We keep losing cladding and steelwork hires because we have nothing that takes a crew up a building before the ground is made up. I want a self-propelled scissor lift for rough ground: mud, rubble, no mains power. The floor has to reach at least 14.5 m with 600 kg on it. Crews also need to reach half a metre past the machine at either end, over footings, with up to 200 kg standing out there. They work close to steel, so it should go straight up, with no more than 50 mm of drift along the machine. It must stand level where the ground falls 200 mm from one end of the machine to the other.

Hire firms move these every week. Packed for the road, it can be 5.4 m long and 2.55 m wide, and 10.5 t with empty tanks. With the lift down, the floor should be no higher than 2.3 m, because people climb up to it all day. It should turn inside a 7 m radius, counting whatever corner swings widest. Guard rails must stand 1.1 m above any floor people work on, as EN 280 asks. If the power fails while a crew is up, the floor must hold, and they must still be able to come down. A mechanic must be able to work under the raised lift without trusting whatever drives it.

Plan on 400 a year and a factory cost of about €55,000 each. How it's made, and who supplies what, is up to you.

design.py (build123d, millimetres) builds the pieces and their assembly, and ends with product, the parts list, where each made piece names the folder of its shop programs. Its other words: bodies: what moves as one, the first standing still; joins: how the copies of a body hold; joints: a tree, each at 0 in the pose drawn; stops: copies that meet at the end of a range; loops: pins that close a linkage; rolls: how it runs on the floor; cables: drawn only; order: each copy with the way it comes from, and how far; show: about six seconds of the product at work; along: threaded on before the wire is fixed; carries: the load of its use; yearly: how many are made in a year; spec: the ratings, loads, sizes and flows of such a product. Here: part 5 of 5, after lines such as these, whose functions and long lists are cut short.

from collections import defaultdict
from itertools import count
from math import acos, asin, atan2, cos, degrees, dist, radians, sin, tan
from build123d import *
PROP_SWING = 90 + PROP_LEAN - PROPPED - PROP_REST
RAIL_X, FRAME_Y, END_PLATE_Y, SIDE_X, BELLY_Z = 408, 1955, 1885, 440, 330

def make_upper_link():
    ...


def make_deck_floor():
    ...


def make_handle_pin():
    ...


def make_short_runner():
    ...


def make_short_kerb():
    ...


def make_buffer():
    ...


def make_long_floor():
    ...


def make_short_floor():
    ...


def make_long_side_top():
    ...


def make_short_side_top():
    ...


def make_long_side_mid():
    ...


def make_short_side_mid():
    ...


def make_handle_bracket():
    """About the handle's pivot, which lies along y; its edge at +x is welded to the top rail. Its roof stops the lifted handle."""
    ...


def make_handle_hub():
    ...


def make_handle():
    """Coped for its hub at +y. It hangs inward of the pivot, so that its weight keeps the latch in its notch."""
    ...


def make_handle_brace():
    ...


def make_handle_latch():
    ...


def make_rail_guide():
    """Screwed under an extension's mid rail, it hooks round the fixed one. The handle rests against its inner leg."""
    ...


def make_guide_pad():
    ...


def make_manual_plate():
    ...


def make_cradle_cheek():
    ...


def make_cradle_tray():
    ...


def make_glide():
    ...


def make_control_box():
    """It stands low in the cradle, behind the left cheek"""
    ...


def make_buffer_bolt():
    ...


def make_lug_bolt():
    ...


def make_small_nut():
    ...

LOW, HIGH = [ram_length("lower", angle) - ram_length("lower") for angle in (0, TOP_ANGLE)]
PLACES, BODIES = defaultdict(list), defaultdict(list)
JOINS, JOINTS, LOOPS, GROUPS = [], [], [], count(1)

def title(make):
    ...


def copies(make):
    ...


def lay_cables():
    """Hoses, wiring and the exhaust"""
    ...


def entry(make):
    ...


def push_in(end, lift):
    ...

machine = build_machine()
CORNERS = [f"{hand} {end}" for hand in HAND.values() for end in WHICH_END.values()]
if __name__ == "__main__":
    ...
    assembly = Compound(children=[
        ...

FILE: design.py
        *copies(make_cradle_cheek),  # Cradle cheek
        *copies(make_cradle_tray),  # Cradle tray
        *copies(make_control_box),  # Control box
        *copies(make_manual_plate),  # Manual plate
        *copies(make_small_nut),  # Small nut
        *copies(make_lug_bolt),  # Lug bolt

        *copies(make_long_side_top),  # Long side top
        *copies(make_long_side_mid),  # Long side mid
        *copies(make_handle_bracket),  # Handle bracket
        *copies(make_guide_pad),  # Guide pad
        *copies(make_buffer),  # Buffer
        *copies(make_buffer_bolt),  # Buffer bolt
        *copies(make_rail_guide),  # Rail guide
        *copies(make_glide),  # Glide
        *copies(make_handle_hub),  # Handle hub
        *copies(make_handle),  # Handle
        *copies(make_handle_brace),  # Handle brace
        *copies(make_handle_latch),  # Handle latch
        *copies(make_handle_pin),  # Handle pin
        *copies(make_short_kerb),  # Short kerb
        *copies(make_short_runner),  # Short runner
        *copies(make_short_floor),  # Short floor
        *copies(make_short_side_top),  # Short side top
        *copies(make_short_side_mid),  # Short side mid
        *copies(make_upper_link),  # Upper link
    ])

product = {
    "name": "Rough-terrain scissor lift",
    "yearly": 400,
    "pieces": {title(make): entry(make) for make in PLACES},
    "bodies": BODIES,
    "joins": JOINS,
    "joints": JOINTS,
    "stops": [{"joint": "prop", "at": PROP_SWING, "between": ["Prop cap-1", "Prop stop-1"]}],
    "loops": LOOPS,
    "order": machine.steps,
    "cables": lay_cables(),
    "rolls": {"along": [0, 1, 0], "wheels": [[f"{corner} wheel", f"Tyre-{n}"] for n, corner in enumerate(CORNERS, 1)]},
    # 680 kg in all, of which 227 kg may stand on an extension; the ratings are listed side by side
    "carries": [{"on": [f"{title(make)}-{n + 1}" for n in range(len(PLACES[make]))], "newtons": newtons}
                for make, newtons in ((make_deck_floor, 6670), (make_long_floor, 2230), (make_short_floor, 2230))],
    "spec": {"size": [2290, 6550, None], "grams": 9_500_000, "volts": 12},
    "show": [*push_in(1, LOW / 2), *push_in(-1, LOW),
             {"move": {"roll": 1200, "steer": 100}, "seconds": 1},
             {"move": {corner + " jack": BELLY_Z for corner in CORNERS}, "seconds": 0.6},
             {"move": {"lift": HIGH}, "seconds": 2}],
}
